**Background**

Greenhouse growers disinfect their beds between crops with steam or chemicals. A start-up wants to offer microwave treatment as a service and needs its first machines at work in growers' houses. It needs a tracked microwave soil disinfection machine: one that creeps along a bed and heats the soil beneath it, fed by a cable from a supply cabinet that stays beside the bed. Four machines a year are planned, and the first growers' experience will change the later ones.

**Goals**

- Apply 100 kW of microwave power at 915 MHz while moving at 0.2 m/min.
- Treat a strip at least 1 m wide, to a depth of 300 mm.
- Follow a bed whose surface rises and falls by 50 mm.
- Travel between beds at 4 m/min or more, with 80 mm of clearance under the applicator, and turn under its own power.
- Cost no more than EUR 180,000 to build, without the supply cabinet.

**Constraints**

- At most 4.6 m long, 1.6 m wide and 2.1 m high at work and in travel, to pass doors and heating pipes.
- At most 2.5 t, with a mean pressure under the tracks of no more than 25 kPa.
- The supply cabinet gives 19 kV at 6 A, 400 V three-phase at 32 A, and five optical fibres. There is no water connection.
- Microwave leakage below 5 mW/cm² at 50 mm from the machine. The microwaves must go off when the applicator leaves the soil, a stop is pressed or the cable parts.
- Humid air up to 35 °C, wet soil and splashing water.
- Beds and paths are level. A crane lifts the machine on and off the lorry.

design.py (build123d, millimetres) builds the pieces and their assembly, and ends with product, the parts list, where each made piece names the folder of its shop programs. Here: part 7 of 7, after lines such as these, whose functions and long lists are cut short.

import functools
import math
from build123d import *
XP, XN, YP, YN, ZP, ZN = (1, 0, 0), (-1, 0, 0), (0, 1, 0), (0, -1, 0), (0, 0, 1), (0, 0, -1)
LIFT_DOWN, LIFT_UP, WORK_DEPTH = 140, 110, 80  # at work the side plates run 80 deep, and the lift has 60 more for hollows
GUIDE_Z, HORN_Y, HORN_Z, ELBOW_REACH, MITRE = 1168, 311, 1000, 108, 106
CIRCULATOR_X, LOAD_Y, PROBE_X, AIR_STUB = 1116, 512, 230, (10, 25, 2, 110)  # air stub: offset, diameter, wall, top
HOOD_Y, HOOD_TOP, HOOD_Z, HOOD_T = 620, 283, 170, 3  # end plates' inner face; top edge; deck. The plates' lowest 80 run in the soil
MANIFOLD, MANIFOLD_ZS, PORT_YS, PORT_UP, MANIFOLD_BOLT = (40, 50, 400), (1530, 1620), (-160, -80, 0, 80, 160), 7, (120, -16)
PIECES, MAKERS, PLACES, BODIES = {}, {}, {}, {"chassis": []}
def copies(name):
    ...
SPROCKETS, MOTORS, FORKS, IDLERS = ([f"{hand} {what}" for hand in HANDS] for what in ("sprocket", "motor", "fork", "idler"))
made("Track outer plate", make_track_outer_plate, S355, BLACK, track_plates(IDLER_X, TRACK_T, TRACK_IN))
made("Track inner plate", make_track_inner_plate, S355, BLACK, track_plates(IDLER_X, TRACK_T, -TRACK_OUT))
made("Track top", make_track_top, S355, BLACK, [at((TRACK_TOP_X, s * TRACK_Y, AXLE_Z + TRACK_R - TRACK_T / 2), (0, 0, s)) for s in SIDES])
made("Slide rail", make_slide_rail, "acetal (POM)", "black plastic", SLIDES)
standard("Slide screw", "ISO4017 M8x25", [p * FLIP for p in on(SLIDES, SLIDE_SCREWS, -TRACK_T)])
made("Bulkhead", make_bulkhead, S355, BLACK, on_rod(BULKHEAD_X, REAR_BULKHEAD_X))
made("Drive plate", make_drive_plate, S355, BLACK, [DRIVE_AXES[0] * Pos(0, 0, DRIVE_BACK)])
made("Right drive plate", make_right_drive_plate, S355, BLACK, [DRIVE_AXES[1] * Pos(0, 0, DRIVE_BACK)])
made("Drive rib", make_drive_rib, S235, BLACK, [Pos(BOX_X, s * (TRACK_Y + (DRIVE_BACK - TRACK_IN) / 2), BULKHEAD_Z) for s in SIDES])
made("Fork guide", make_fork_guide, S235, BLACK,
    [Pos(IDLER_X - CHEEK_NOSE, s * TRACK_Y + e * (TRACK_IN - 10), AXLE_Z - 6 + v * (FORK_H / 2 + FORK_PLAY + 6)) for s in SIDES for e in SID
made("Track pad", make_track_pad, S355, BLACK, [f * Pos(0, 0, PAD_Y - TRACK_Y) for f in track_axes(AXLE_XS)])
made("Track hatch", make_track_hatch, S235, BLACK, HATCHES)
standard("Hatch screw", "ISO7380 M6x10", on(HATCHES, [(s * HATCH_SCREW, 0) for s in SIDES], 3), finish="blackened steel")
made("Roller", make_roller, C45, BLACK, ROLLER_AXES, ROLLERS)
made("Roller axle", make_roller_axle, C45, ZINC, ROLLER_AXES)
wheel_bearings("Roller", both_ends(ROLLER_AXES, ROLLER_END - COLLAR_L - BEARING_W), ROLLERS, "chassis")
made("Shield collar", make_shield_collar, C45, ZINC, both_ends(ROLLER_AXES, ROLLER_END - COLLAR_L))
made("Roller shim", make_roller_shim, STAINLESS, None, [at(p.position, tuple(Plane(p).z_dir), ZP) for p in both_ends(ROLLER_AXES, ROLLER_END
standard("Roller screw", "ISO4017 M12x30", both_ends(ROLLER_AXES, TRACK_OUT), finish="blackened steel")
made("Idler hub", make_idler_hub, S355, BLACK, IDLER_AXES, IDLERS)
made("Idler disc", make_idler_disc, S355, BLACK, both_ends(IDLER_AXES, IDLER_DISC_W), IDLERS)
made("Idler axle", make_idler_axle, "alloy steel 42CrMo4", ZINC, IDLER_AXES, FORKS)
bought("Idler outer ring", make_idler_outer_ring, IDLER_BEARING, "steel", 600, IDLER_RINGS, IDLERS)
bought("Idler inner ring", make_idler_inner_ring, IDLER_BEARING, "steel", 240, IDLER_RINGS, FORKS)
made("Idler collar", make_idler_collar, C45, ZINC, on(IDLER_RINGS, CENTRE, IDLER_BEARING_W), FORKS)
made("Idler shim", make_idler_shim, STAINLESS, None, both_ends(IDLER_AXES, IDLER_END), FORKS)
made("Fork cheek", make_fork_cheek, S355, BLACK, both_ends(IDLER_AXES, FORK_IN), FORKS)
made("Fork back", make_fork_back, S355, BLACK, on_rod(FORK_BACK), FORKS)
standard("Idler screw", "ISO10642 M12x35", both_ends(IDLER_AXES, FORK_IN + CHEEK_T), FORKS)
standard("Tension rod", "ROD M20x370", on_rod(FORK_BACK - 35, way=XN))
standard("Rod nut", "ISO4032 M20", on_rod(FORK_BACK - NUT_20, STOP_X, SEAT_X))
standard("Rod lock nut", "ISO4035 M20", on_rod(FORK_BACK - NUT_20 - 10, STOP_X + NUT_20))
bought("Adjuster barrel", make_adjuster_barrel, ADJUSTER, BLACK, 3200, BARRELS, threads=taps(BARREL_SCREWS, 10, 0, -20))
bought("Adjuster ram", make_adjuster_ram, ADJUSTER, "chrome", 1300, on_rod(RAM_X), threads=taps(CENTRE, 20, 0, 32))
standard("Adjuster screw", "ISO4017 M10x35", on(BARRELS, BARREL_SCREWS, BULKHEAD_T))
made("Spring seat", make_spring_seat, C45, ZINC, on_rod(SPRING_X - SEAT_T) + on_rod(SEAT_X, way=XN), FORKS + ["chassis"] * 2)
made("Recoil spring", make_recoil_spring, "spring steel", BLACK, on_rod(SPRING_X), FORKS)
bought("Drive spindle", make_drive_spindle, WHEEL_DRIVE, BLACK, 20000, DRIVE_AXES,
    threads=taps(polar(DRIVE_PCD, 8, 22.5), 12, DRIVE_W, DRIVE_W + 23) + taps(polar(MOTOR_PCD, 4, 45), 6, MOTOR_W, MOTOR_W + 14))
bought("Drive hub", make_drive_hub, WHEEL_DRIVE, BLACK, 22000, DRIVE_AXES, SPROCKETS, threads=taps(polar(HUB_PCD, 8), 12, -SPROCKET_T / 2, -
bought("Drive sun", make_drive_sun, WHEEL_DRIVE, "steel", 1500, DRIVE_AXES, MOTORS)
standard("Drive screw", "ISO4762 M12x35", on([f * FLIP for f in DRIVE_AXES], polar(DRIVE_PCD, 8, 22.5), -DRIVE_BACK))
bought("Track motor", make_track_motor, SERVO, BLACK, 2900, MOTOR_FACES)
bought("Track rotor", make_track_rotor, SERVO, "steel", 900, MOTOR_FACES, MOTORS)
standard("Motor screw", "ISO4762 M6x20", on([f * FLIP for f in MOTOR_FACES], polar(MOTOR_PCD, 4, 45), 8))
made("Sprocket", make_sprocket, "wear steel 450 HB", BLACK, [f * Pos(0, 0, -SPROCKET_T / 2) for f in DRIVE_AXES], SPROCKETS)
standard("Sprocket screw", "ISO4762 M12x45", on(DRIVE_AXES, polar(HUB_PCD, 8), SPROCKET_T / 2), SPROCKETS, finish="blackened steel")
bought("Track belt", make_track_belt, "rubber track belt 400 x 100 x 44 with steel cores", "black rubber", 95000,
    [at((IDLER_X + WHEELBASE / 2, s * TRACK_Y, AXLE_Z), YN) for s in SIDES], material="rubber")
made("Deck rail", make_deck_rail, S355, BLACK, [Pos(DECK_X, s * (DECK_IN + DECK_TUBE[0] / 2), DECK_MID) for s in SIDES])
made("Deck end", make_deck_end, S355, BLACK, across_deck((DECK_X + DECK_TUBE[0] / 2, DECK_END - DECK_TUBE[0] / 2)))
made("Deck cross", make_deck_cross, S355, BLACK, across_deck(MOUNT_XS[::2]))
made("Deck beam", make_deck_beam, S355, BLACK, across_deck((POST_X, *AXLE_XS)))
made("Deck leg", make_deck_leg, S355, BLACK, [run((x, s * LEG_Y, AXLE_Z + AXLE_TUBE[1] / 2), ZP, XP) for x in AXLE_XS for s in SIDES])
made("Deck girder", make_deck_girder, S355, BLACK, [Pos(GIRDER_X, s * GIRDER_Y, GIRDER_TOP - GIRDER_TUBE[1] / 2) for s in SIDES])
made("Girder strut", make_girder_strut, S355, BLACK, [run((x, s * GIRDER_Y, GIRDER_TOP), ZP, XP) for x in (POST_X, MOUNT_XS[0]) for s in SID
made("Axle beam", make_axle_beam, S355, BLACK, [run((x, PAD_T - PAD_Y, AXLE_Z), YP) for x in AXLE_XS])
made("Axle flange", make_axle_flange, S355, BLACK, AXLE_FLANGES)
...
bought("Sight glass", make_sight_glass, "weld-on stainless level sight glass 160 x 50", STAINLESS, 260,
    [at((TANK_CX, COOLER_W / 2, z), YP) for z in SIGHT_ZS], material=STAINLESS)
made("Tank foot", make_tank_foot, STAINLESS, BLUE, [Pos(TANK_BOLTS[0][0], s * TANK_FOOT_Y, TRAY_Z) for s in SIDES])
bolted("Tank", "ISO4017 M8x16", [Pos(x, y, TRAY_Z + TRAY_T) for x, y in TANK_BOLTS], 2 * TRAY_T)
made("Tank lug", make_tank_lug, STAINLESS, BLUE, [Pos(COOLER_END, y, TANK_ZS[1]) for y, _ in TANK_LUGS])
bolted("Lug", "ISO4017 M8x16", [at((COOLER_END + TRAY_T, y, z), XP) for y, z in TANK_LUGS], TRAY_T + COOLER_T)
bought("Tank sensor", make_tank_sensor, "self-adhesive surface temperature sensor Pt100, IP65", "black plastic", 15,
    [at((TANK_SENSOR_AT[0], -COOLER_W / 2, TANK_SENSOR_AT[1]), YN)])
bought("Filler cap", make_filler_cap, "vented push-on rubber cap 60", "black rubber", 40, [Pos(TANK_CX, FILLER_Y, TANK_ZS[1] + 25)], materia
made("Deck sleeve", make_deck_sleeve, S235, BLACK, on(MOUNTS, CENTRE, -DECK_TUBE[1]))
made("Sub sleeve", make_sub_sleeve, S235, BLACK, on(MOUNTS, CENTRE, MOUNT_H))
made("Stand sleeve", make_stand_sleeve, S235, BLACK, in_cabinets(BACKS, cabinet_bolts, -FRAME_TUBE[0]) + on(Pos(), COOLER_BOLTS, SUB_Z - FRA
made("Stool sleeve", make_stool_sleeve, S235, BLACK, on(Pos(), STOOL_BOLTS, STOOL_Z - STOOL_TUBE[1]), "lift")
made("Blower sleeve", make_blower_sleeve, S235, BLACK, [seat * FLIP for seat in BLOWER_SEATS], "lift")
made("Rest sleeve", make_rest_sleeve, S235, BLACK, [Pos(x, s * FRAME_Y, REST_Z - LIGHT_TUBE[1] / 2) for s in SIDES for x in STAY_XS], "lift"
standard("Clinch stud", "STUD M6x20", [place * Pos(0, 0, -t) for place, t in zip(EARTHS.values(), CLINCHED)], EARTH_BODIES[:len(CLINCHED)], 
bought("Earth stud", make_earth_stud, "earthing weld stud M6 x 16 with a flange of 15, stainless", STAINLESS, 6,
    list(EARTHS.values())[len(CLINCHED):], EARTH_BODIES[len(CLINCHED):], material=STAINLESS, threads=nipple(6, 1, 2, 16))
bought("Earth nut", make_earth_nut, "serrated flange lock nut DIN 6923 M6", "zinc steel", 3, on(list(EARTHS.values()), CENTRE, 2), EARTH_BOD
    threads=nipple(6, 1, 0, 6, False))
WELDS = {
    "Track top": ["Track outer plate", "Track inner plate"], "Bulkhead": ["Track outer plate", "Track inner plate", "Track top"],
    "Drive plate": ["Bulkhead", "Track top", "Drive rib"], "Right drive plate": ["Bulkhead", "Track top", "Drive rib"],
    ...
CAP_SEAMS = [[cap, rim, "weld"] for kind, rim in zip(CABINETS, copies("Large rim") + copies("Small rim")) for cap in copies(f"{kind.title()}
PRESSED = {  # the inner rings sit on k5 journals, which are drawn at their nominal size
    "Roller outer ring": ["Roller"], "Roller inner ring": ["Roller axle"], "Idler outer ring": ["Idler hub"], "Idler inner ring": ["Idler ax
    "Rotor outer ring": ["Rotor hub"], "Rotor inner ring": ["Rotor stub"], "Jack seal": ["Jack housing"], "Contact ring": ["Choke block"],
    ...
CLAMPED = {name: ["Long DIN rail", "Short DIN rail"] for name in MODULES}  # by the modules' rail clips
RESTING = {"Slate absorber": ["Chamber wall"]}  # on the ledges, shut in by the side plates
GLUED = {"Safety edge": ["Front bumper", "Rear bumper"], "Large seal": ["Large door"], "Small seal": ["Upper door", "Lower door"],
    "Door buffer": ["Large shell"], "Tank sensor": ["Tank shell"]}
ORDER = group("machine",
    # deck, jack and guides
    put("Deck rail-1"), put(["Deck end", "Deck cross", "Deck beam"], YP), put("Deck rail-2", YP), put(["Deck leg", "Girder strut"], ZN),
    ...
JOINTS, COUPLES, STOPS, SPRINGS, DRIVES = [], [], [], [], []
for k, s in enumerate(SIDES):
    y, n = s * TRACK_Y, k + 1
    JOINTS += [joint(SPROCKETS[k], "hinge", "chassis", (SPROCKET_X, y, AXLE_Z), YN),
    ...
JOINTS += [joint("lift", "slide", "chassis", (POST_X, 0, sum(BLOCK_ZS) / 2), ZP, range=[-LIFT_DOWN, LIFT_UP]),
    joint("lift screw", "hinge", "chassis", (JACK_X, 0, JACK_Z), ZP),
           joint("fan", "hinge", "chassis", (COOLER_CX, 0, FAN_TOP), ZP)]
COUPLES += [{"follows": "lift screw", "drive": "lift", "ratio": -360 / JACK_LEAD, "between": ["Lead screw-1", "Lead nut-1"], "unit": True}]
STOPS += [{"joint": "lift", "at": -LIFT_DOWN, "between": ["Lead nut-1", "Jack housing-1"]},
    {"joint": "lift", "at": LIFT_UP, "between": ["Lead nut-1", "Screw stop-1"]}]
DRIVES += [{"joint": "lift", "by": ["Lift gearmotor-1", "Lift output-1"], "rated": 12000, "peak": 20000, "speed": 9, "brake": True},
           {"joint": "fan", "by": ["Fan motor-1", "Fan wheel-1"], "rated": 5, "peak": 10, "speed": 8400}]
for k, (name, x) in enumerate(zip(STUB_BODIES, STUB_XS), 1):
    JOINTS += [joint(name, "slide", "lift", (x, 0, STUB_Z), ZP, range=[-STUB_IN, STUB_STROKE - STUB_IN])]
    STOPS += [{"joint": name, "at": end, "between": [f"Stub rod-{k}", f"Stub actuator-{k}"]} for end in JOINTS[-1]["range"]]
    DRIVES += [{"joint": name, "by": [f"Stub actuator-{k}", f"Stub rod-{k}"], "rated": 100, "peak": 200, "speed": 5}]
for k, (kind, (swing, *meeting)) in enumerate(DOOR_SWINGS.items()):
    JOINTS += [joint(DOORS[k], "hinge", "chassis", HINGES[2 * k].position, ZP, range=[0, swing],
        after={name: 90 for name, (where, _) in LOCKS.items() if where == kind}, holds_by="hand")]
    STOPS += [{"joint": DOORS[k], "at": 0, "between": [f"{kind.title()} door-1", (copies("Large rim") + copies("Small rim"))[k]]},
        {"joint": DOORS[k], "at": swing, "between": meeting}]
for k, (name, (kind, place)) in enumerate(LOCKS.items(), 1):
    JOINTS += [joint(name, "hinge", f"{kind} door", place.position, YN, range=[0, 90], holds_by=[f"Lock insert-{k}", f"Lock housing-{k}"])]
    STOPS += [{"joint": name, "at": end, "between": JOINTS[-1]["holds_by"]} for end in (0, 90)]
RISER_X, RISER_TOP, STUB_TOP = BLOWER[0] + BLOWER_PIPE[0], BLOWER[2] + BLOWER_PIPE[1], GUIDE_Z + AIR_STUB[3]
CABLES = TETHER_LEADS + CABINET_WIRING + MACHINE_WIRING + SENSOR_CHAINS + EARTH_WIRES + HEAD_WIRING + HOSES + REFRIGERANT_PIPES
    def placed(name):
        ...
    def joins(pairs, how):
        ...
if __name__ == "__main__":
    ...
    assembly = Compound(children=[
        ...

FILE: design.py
        *placed("Idler shim"),  # Idler shim
        *placed("Fork cheek"),  # Fork cheek
        *placed("Fork back"),  # Fork back
        *placed("Idler screw"),  # Idler screw
        *placed("Tension rod"),  # Tension rod
        *placed("Rod nut"),  # Rod nut
        *placed("Rod lock nut"),  # Rod lock nut
        *placed("Adjuster barrel"),  # Adjuster barrel
        *placed("Adjuster ram"),  # Adjuster ram
        *placed("Adjuster screw"),  # Adjuster screw
        *placed("Spring seat"),  # Spring seat
        *placed("Recoil spring"),  # Recoil spring
        *placed("Drive spindle"),  # Drive spindle
        *placed("Drive hub"),  # Drive hub
        *placed("Drive sun"),  # Drive sun
        *placed("Drive screw"),  # Drive screw
        *placed("Track motor"),  # Track motor
        *placed("Track rotor"),  # Track rotor
        *placed("Motor screw"),  # Motor screw
        *placed("Sprocket"),  # Sprocket
        *placed("Sprocket screw"),  # Sprocket screw
        *placed("Track belt"),  # Track belt
        *placed("Deck rail"),  # Deck rail
        *placed("Deck end"),  # Deck end
        *placed("Deck cross"),  # Deck cross
        *placed("Deck beam"),  # Deck beam
        *placed("Deck leg"),  # Deck leg
        *placed("Deck girder"),  # Deck girder
        *placed("Girder strut"),  # Girder strut
        *placed("Axle beam"),  # Axle beam
        *placed("Axle flange"),  # Axle flange
        *placed("Track screw"),  # Track screw
        *placed("Rear bumper"),  # Rear bumper
        *placed("Tie loop"),  # Tie loop
        *placed("Tether bracket"),  # Tether bracket
        *placed("Guide post"),  # Guide post
        *placed("Post gusset"),  # Post gusset
        *placed("Rail pad"),  # Rail pad
        *placed("Switch bracket"),  # Switch bracket
        *placed("Jack plate"),  # Jack plate
        *placed("Jack housing"),  # Jack housing
        *placed("Thrust cup"),  # Thrust cup
        *placed("Thrust cone"),  # Thrust cone
        *placed("Jack seal"),  # Jack seal
        *placed("Grease nipple"),  # Grease nipple
        *placed("Lead screw"),  # Lead screw
        *placed("Lead nut"),  # Lead nut
        *placed("Jack key"),  # Jack key
        *placed("Lift gearmotor"),  # Lift gearmotor
        *placed("Lift output"),  # Lift output
        *placed("Jack screw"),  # Jack screw
        *placed("Screw stop"),  # Screw stop
        *placed("Stop screw"),  # Stop screw
        *placed("Guide rail"),  # Guide rail
        *placed("Guide block"),  # Guide block
        *placed("Rail screw"),  # Rail screw
        *placed("Lift switch"),  # Lift switch
        *placed("Switch nut"),  # Switch nut
        *placed("Diagonal"),  # Diagonal
        *placed("Frame foot"),  # Frame foot
        *placed("Upright"),  # Upright
        *placed("Frame tie"),  # Frame tie
        *placed("Horn prop"),  # Horn prop
        *placed("Horn rest"),  # Horn rest
        *placed("Crossbar"),  # Crossbar
        *placed("Blower bar"),  # Blower bar
        *placed("Guide hanger"),  # Guide hanger
        *placed("Guide lug"),  # Guide lug
        *placed("Hood cross"),  # Hood cross
        *placed("Hood beam"),  # Hood beam
        *placed("Hood bar"),  # Hood bar
        *placed("Steering pin"),  # Steering pin
        *placed("Bumper arm"),  # Bumper arm
        *placed("Sensor arm"),  # Sensor arm
        *placed("Soil sensor"),  # Soil sensor
        *placed("Leakage detector"),  # Leakage detector
        *placed("Sensor screw"),  # Sensor screw
        *placed("Upper arm"),  # Upper arm
        *placed("Lower arm"),  # Lower arm
        *placed("Carriage bar"),  # Carriage bar
        *placed("Cradle beam"),  # Cradle beam
        *placed("Cradle rail"),  # Cradle rail
        *placed("Head stool"),  # Head stool
        *placed("Circulator bridge"),  # Circulator bridge
        *placed("Nut plate"),  # Nut plate
        *placed("Lead nut screw"),  # Lead nut screw
        *placed("Carriage shim"),  # Carriage shim
        *placed("Carriage plate"),  # Carriage plate
        *placed("Carriage screw"),  # Carriage screw
        *placed("Horn stay"),  # Horn stay
        *placed("Stay packer"),  # Stay packer
        *placed("Stay bolt"),  # Stay bolt
        *placed("Stay nut"),  # Stay nut
        *placed("Front bumper"),  # Front bumper
        *placed("Bumper screw"),  # Bumper screw
        *placed("Safety edge"),  # Safety edge
        *placed("Air blower"),  # Air blower
        *placed("Blower screw"),  # Blower screw
        *placed("Hood deck"),  # Hood deck
        *placed("Chamber wall"),  # Chamber wall
        *placed("Hood fin"),  # Hood fin
        *placed("Rotor shroud"),  # Rotor shroud
        *placed("Shroud brush"),  # Shroud brush
        *placed("Brush screw"),  # Brush screw
        *placed("Hood end"),  # Hood end
        *placed("Side plate"),  # Side plate
        *placed("Side strip"),  # Side strip
        *placed("Hood screw"),  # Hood screw
        *placed("Side screw"),  # Side screw
        *placed("Side detector"),  # Side detector
        *placed("Soil probe"),  # Soil probe
        *placed("Soil probe bolt"),  # Soil probe bolt
        *placed("Soil probe nut"),  # Soil probe nut
        *placed("Slate absorber"),  # Slate absorber
        *placed("Rotor tube"),  # Rotor tube
        *placed("Rotor disc"),  # Rotor disc
        *placed("Rotor blade"),  # Rotor blade
        *placed("Rotor hub"),  # Rotor hub
        *placed("Rotor outer ring"),  # Rotor outer ring
        *placed("Rotor inner ring"),  # Rotor inner ring
        *placed("Rotor stub"),  # Rotor stub
        *placed("Rotor shim"),  # Rotor shim
        *placed("Rotor screw"),  # Rotor screw
        *placed("Flange"),  # Flange
        *placed("Launcher flange"),  # Launcher flange
        *placed("Full gasket"),  # Full gasket
        *placed("Half gasket"),  # Half gasket
        *placed("Flange bolt"),  # Flange bolt
        *placed("Flange nut"),  # Flange nut
        *placed("Launcher bolt"),  # Launcher bolt
        *placed("Window bolt"),  # Window bolt
        *placed("Window nut"),  # Window nut
        *placed("Horn face"),  # Horn face
        *placed("Horn side"),  # Horn side
        *placed("Horn plug"),  # Horn plug
        *placed("Long vane"),  # Long vane
        *placed("Short vane"),  # Short vane
        *placed("Mouth flange"),  # Mouth flange
        *placed("Mouth gasket"),  # Mouth gasket
        *placed("Mouth bolt"),  # Mouth bolt
        *placed("Mouth nut"),  # Mouth nut
        *placed("Elbow cheek"),  # Elbow cheek
        *placed("Elbow back"),  # Elbow back
        *placed("Load elbow back"),  # Load elbow back
        *placed("Elbow throat"),  # Elbow throat
        *placed("Air stub"),  # Air stub
        *placed("Tee plate"),  # Tee plate
        *placed("Tee front"),  # Tee front
        *placed("Tee corner"),  # Tee corner
        *placed("Dividing rod"),  # Dividing rod
        *placed("Rod sleeve"),  # Rod sleeve
        *placed("Rod washer"),  # Rod washer
        *placed("Dividing rod nut"),  # Dividing rod nut
        *placed("Rod elbow"),  # Rod elbow
        *placed("Shim"),  # Shim
        *placed("Window frame"),  # Window frame
        *placed("Window"),  # Window
        *placed("Tuner top"),  # Tuner top
        *placed("Tuner side"),  # Tuner side
        *placed("Tuner floor"),  # Tuner floor
        *placed("Air port"),  # Air port
        *placed("Choke block"),  # Choke block
        *placed("Choke screw"),  # Choke screw
        *placed("Stub bush"),  # Stub bush
        *placed("Contact ring"),  # Contact ring
        *placed("Tuner stub"),  # Tuner stub
        *placed("Stub actuator"),  # Stub actuator
        *placed("Stub rod"),  # Stub rod
        *placed("Actuator screw"),  # Actuator screw
        *placed("Circulator"),  # Circulator
        *placed("Levelling stud"),  # Levelling stud
        *placed("Levelling nut"),  # Levelling nut
        *placed("Directional coupler"),  # Directional coupler
        *placed("Arc detector"),  # Arc detector
        *placed("Probe screw"),  # Probe screw
        *placed("Water load"),  # Water load
        *placed("Launcher top"),  # Launcher top
        *placed("Launcher floor"),  # Launcher floor
        *placed("Launcher side"),  # Launcher side
        *placed("Launcher end"),  # Launcher end
        *placed("Saddle"),  # Saddle
        *placed("Head bolt"),  # Head bolt
        *placed("Head nut"),  # Head nut
        *placed("Magnetron socket"),  # Magnetron socket
        *placed("Socket screw"),  # Socket screw
        *placed("Electromagnet"),  # Electromagnet
        *placed("Magnet screw"),  # Magnet screw
        *placed("Seat gasket"),  # Seat gasket
        *placed("Magnetron"),  # Magnetron
        *placed("Pole piece"),  # Pole piece
        *placed("Pole screw"),  # Pole screw
        *placed("Head floor"),  # Head floor
        *placed("Magnetron case"),  # Magnetron case
        *placed("Filament case"),  # Filament case
        *placed("Head partition"),  # Head partition
        *placed("Head rim"),  # Head rim
        *placed("Magnetron lid"),  # Magnetron lid
        *placed("Filament lid"),  # Filament lid
        *placed("Magnetron lid gasket"),  # Magnetron lid gasket
        *placed("Filament lid gasket"),  # Filament lid gasket
        *placed("Lid screw"),  # Lid screw
        *placed("Filament transformer"),  # Filament transformer
        *placed("Anode filter"),  # Anode filter
        *placed("Cathode blower"),  # Cathode blower
        *placed("Dome blower"),  # Dome blower
        *placed("Unit bolt"),  # Unit bolt
        *placed("Unit nut"),  # Unit nut
        *placed("Signal sockets"),  # Signal sockets
        *placed("Power socket"),  # Power socket
        *placed("Socket cover"),  # Socket cover
        *placed("Air filter"),  # Air filter
        *placed("Head socket screw"),  # Head socket screw
        *placed("Outlet screw"),  # Outlet screw
        *placed("Filament monitor"),  # Filament monitor
        *placed("Dew point sensor"),  # Dew point sensor
        *placed("Wall screw"),  # Wall screw
        *placed("Lid switch"),  # Lid switch
        *placed("Lid switch screw"),  # Lid switch screw
        *placed("Manifold"),  # Manifold
        *placed("Manifold bolt"),  # Manifold bolt
        *placed("Manifold nut"),  # Manifold nut
        *placed("Water valve"),  # Water valve
        *placed("Flow monitor"),  # Flow monitor
        *placed("Water elbow"),  # Water elbow
        *placed("Water plug"),  # Water plug
        *placed("Air vent"),  # Air vent
        *placed("Head grommet"),  # Head grommet
        *placed("Head gland"),  # Head gland
        *placed("Gland nut"),  # Gland nut
        *placed("Rubber mount"),  # Rubber mount
        *placed("Mount lower screw"),  # Mount lower screw
        *placed("Mount upper screw"),  # Mount upper screw
        *placed("Sub rail"),  # Sub rail
        *placed("Sub cross"),  # Sub cross
        *placed("Cooler bearer"),  # Cooler bearer
        *placed("Stand rail"),  # Stand rail
        *placed("Stand front post"),  # Stand front post
        *placed("Stand rear post"),  # Stand rear post
        *placed("Large shell"),  # Large shell
        *placed("Large cap"),  # Large cap
        *placed("Large door"),  # Large door
        *placed("Large mounting plate"),  # Large mounting plate
        *placed("Upper shell"),  # Upper shell
        *placed("Upper cap"),  # Upper cap
        *placed("Upper door"),  # Upper door
        *placed("Upper mounting plate"),  # Upper mounting plate
        *placed("Lower shell"),  # Lower shell
        *placed("Lower cap"),  # Lower cap
        *placed("Lower door"),  # Lower door
        *placed("Lower mounting plate"),  # Lower mounting plate
        *placed("Large rim"),  # Large rim
        *placed("Small rim"),  # Small rim
        *placed("Large lip"),  # Large lip
        *placed("Small lip"),  # Small lip
        *placed("Large seal"),  # Large seal
        *placed("Small seal"),  # Small seal
        *placed("Door buffer"),  # Door buffer
        *placed("Hinge leaf"),  # Hinge leaf
        *placed("Hinge knuckle"),  # Hinge knuckle
        *placed("Lock housing"),  # Lock housing
        *placed("Lock insert"),  # Lock insert
        *placed("Lock nut"),  # Lock nut
        *placed("Lock cam"),  # Lock cam
        *placed("Cam screw"),  # Cam screw
        *placed("Cabinet fan"),  # Cabinet fan
        *placed("Cabinet outlet"),  # Cabinet outlet
        *placed("Vent screw"),  # Vent screw
        *placed("Plate spacer"),  # Plate spacer
        *placed("Cabinet bolt"),  # Cabinet bolt
        *placed("Cabinet nut"),  # Cabinet nut
        *placed("Cabinet grommet"),  # Cabinet grommet
        *placed("Long DIN rail"),  # Long DIN rail
        *placed("Short DIN rail"),  # Short DIN rail
        *placed("DIN screw"),  # DIN screw
        *placed("Magnet breaker"),  # Magnet breaker
        *placed("PLC"),  # PLC
        *placed("Arc trip"),  # Arc trip
        *placed("Fibre converter"),  # Fibre converter
        *placed("Terminal strip"),  # Terminal strip
        *placed("Drive breaker"),  # Drive breaker
        *placed("Blower breaker"),  # Blower breaker
        *placed("Fan breaker"),  # Fan breaker
        *placed("Pump breaker"),  # Pump breaker
        *placed("Compressor starter"),  # Compressor starter
        *placed("Safety relay"),  # Safety relay
        *placed("Signal terminals"),  # Signal terminals
        *placed("Interlock link"),  # Interlock link
        *placed("Control breaker"),  # Control breaker
        *placed("Main breaker"),  # Main breaker
        *placed("Main contactor"),  # Main contactor
        *placed("Power supply"),  # Power supply
        *placed("Servo drive"),  # Servo drive
        *placed("Lift inverter"),  # Lift inverter
        *placed("Magnet supply"),  # Magnet supply
        *placed("Panel screw"),  # Panel screw
        *placed("Board standoff"),  # Board standoff
        *placed("Tuner board"),  # Tuner board
        *placed("Board screw"),  # Board screw
        *placed("Touch panel"),  # Touch panel
        *placed("Touch panel screw"),  # Touch panel screw
        *placed("Stop collar"),  # Stop collar
        *placed("Stop button"),  # Stop button
        *placed("Start button"),  # Start button
        *placed("Reset button"),  # Reset button
        *placed("Ready lamp"),  # Ready lamp
        *placed("Lock ring"),  # Lock ring
        *placed("Power inlet"),  # Power inlet
        *placed("Power plug"),  # Power plug
        *placed("Inlet screw"),  # Inlet screw
        *placed("Tether socket"),  # Tether socket
        *placed("Tether plug"),  # Tether plug
        *placed("Tether bolt"),  # Tether bolt
        *placed("Tether nut"),  # Tether nut
        *placed("Cable clamp"),  # Cable clamp
        *placed("Junction box"),  # Junction box
        *placed("Deck screw"),  # Deck screw
        *placed("Cooler tray"),  # Cooler tray
        *placed("Cooler front"),  # Cooler front
        *placed("Cooler rear"),  # Cooler rear
        *placed("Cooler bolt"),  # Cooler bolt
        *placed("Cooler nut"),  # Cooler nut
        *placed("Cooler core"),  # Cooler core
        *placed("Core screw"),  # Core screw
        *placed("Cooler grommet"),  # Cooler grommet
        *placed("Water pump"),  # Water pump
        *placed("Pump bolt"),  # Pump bolt
        *placed("Pump nut"),  # Pump nut
        *placed("Compressor"),  # Compressor
        *placed("Evaporator"),  # Evaporator
        *placed("Chiller bolt"),  # Chiller bolt
        *placed("Chiller nut"),  # Chiller nut
        *placed("Cooler cover"),  # Cooler cover
        *placed("Clinch nut"),  # Clinch nut
        *placed("Cover screw"),  # Cover screw
        *placed("Fan foot"),  # Fan foot
        *placed("Fan foot bolt"),  # Fan foot bolt
        *placed("Fan foot nut"),  # Fan foot nut
        *placed("Fan ring"),  # Fan ring
        *placed("Fan flange"),  # Fan flange
        *placed("Fan guard"),  # Fan guard
        *placed("Guard screw"),  # Guard screw
        *placed("Fan motor"),  # Fan motor
        *placed("Fan wheel"),  # Fan wheel
        *placed("Tank shell"),  # Tank shell
        *placed("Tank front"),  # Tank front
        *placed("Tank floor"),  # Tank floor
        *placed("Tank top"),  # Tank top
        *placed("Tank port"),  # Tank port
        *placed("Tank neck"),  # Tank neck
        *placed("Sight glass"),  # Sight glass
        *placed("Tank foot"),  # Tank foot
        *placed("Tank bolt"),  # Tank bolt
        *placed("Tank nut"),  # Tank nut
        *placed("Tank lug"),  # Tank lug
        *placed("Lug bolt"),  # Lug bolt
        *placed("Lug nut"),  # Lug nut
        *placed("Tank sensor"),  # Tank sensor
        *placed("Filler cap"),  # Filler cap
        *placed("Deck sleeve"),  # Deck sleeve
        *placed("Sub sleeve"),  # Sub sleeve
        *placed("Stand sleeve"),  # Stand sleeve
        *placed("Stool sleeve"),  # Stool sleeve
        *placed("Blower sleeve"),  # Blower sleeve
        *placed("Rest sleeve"),  # Rest sleeve
        *placed("Clinch stud"),  # Clinch stud
        *placed("Earth stud"),  # Earth stud
        *placed("Earth nut"),  # Earth nut
    ])

    product = {
        "name": "Tracked microwave soil disinfection machine",
        "yearly": 4,
        "pieces": PIECES,
        "bodies": BODIES,
        "joins": joins(WELDS, "weld") + CAP_SEAMS + joins(PRESSED, "press") + joins(CLAMPED, "clamp") + joins(RESTING, "rests") + joins(GLUED, "glue"),
        "joints": JOINTS,
        "couples": COUPLES,
        "stops": STOPS,
        "springs": SPRINGS,
        "bends": [[seal, lip] for k,
            seal in enumerate(copies("Large seal") + copies("Small seal")) for lip in (copies("Large lip") + copies("Small lip"))[4 * k:4 * k + 4]],
        "drives": DRIVES,
        "rolls": {"along": list(XN), "wheels": [[SPROCKETS[k], f"Sprocket-{k + 1}"] for k in range(2)]},  # it runs on the belts, which go round with these sprockets
        "digs": copies("Side plate") + copies("Rotor disc") + copies("Hood end") + copies("Rotor blade") + copies("Hood fin") + copies("Soil probe"),
        "tools": [{"on": "Hood deck-1", "at": [0, 0, HOOD_Z], "payload_kg": 0}],  # it carries nothing but its own applicator
        "cables": CABLES,
        "order": ORDER,
        "show": [{"move": {"lift": LIFT_UP}, "seconds": 1}, {"move": {"roll": 500}, "seconds": 1.5}, {"move": {"lift": -WORK_DEPTH}, "seconds": 1},
                 {"move": {"stub 1": 40, "stub 2": -20, "stub 3": 20}, "seconds": 0.5},
                 {"move": {"roll": 1100, "fan": 1440, "front rotor": 430, "rear rotor": 430}, "seconds": 2.5, "steady": True}],
        "spec": {"grams": 2100000,
                 "volts": 400, "watts": 14200,  # on board; the magnetron's 114 kW come at 19 kV
                 "flows": [{"of": "air", "bar": 0.01, "in": [0, -HORN_Y - AIR_STUB[0], STUB_TOP - 10], "out": [0, -HORN_Y, GUIDE_Z - 5], "bore": 12},
                           {"of": "water", "bar": 4, "in": [BORE_X, 20 - MANIFOLD[2] / 2, MANIFOLD_ZS[0] + PORT_UP],
                               "out": [BORE_X - 60, PORT_YS[-1], MANIFOLD_ZS[0] + PORT_UP], "bore": 8}]},
    }
